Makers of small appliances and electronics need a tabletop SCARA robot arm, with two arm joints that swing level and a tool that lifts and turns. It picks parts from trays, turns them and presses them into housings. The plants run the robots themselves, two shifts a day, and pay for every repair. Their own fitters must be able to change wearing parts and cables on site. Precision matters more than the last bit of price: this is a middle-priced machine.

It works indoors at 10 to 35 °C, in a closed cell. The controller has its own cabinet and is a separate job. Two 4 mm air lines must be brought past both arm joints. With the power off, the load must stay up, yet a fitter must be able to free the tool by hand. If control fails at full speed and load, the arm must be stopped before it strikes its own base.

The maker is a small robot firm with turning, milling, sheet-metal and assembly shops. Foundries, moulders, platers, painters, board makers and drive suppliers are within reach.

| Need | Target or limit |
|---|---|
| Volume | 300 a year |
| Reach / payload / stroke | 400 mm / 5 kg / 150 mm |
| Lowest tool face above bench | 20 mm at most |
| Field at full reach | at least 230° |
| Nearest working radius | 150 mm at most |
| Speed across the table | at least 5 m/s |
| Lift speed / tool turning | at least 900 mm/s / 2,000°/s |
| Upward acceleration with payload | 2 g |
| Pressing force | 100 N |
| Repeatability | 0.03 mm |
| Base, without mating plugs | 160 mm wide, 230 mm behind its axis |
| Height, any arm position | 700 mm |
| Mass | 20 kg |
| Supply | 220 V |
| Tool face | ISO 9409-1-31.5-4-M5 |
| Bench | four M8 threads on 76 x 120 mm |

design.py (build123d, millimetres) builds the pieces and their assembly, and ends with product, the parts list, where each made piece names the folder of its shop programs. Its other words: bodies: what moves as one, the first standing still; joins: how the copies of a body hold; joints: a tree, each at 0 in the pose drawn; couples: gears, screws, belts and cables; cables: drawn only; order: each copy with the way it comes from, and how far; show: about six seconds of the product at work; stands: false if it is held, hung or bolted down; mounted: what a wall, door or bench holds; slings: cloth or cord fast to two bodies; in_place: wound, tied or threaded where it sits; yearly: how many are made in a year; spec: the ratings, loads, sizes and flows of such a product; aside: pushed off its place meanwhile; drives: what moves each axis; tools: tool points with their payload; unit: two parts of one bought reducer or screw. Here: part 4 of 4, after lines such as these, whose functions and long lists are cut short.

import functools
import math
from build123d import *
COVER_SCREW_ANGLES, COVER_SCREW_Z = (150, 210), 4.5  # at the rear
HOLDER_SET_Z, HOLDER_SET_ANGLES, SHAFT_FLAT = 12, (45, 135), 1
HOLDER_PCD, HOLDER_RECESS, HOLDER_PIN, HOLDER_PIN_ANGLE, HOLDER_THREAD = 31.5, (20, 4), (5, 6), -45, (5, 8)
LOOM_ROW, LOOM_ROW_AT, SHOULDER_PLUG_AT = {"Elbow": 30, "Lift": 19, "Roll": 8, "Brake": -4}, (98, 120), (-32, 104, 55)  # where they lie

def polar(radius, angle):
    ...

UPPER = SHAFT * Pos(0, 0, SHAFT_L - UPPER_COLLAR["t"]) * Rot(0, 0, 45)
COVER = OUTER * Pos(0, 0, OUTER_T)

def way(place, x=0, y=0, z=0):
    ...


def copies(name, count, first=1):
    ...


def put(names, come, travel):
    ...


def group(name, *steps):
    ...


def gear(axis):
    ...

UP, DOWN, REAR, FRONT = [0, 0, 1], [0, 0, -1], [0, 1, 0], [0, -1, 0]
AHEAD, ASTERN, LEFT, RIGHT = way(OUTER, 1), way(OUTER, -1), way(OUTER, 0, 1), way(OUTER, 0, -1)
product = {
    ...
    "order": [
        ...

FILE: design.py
        group("outer arm", ["Outer arm-1"], put("Elbow anvil-1", DOWN, 12), put(copies("Anvil screw", 2), DOWN, 24), put("Elbow buffer-1", DOWN, 10), put("Elbow buffer screw-1", DOWN, 18),
              put(gear("Elbow"), UP, 45), put("@elbow adapter", UP, 10), put(copies("Elbow gear screw", 12), UP, 32),
              put("@elbow motor", UP, 42), put(copies("Arm motor screw", 4, 5), UP, 90),
              put(["Spline nut ring-1", "Spline nut sleeve-1"], UP, 55), put(copies("Nut screw", 6), UP, 22), put("Spline pulley-1", UP, 12), put(copies("Spline pulley screw", 4), UP, 25),
              put("@idler", UP, 40), put(copies("Idler screw", 4), UP, 50),
              put("Idler wheel-1", UP, 22), put("Wheel set screw-1", AHEAD, 28), put("Wheel set screw-2", LEFT, 28),
              put(copies("Motor stand", 2), UP, 20), put(copies("Stand screw", 6), DOWN, 28),
              put("@roll drive", UP, 30), put(copies("Slot washer", 4), UP, 10), put(copies("Slot screw", 4), UP, 20),
              put("@lift drive", UP, 30), put(copies("Slot washer", 4, 5), UP, 10), put(copies("Slot screw", 4, 5), UP, 20),
              put("@screw nut", UP, 70),
              # The shaft goes up through the spline nut, and the screw nut is turned to draw it in; run through its stroke, it brings the housing into line before that is screwed down.
              put("Shaft-1", DOWN, 330), put(copies("Housing screw", 5), DOWN, 25),
              put("Upper collar-1", UP, 12), {"put": ["Snap ring-1"], "in_place": "opened"}, put("Upper collar screw-1", way(UPPER, 0, -1), 20),  # the collar is drawn up over the ring
              put("Nose cover-1", DOWN, 80), put(copies("Nose cover screw", 3), DOWN, 12), put("Collar buffer-1", DOWN, 35),
              put("Lower collar-1", DOWN, 32), {"put": ["Snap ring-2"], "in_place": "opened"}, put("Lower collar screw-1", REAR, 26),  # collar and buffer are drawn down onto the ring
              put("@left bracket", UP, 20), put("@right bracket", UP, 20), put(copies("Bracket screw", 2), LEFT, 20), put(copies("Bracket screw", 2, 3), RIGHT, 20),
              # Conduit and harness are clamped in the deck only, and plugged to the arm's motors; the cover goes on over their free end.
              put("@deck", UP, 25), put(copies("Deck panel screw", 4), UP, 12), {"put": ["Conduit-1"], "in_place": "threaded"}, {"put": ["Harness-1"], "in_place": "threaded"},
              put("Cover-1", UP, 280), *(put(f"Cover screw-{k}", way(COVER, *polar(1, a)), 12) for k, a in enumerate(COVER_SCREW_ANGLES, 1)),
              put("Rear cover-1", ASTERN, 50), put(copies("Deck washer", 2), UP, 5), put(copies("Deck screw", 4), UP, 12)),
        # The conduit's free end and its leads go down into the base as the outer arm is set on.
        put("@outer arm", UP, 50), put(copies("Elbow output screw", 6), DOWN, 40),
        # earth, plugs and connector panel
        put(copies("Earth washer", 2, 4), REAR, 135), put(copies("Earth lug", 2, 4), REAR, 135), put(copies("Earth screw", 2), REAR, 145),
        {"put": ["Shoulder plug-1", "Shoulder socket-1"], "path": [[8, 0, 12], [0, 100, 0]]}, *(put([f"{name} plug-1", f"{name} socket-1"], REAR, 105) for name in LOOM_ROW),
        group("board", ["Battery board-1"], put("Cell holder-1", FRONT, 10)),
        group("connector panel", ["Connector panel-1"], put(copies("Earth stud", 2) + copies("Board standoff", 4), REAR, 15), put(["Power socket-1", "Signal socket-1"], REAR, 18),
              put(["Power socket nut-1", "Signal socket nut-1"], FRONT, 15), put(copies("Air union", 2, 3), FRONT, 14), put(copies("Union nut", 2, 3), REAR, 12),
              put(copies("Earth washer", 2), FRONT, 14), put(copies("Earth lug", 2), FRONT, 14), put(copies("Earth nut", 2), FRONT, 14),
              put("@board", FRONT, 10), put(copies("Board screw", 4), FRONT, 10), put("Cell-1", FRONT, 20)),
        put("@connector panel", REAR, 35), put(copies("Panel screw", 4), REAR, 12),
        put("Tool holder-1", DOWN, 20), *(put(f"Holder set screw-{k}", [*polar(1, a), 0], 16) for k, a in enumerate(HOLDER_SET_ANGLES, 1)),
    ],
    "show": [
        {"move": {"lift": -120}, "seconds": 0.7}, {"move": {"lift": 5}, "seconds": 0.6},
        {"move": {"shoulder": 85, "elbow": -105, "roll": 180}, "seconds": 1.6},
        {"move": {"lift": -120}, "seconds": 0.7}, {"move": {"lift": 5}, "seconds": 0.6},
        {"move": {"shoulder": 0, "elbow": 0, "roll": 0, "lift": 0}, "seconds": 1.6},
    ],
    "stands": False,
    "mounted": ["Sub-plate-1"],
    # Loads: the payload at 2 g, and the thrust of pressing a part in.
    "spec": {"grams": 15300, "volts": 220, "mates": [["Tool holder-1", f"PCD {HOLDER_PCD}"]],
             "loads": [{"on": "Tool holder-1", "newtons": 150, "way": DOWN}, {"on": "Tool holder-1", "newtons": 100, "way": UP}]},
}
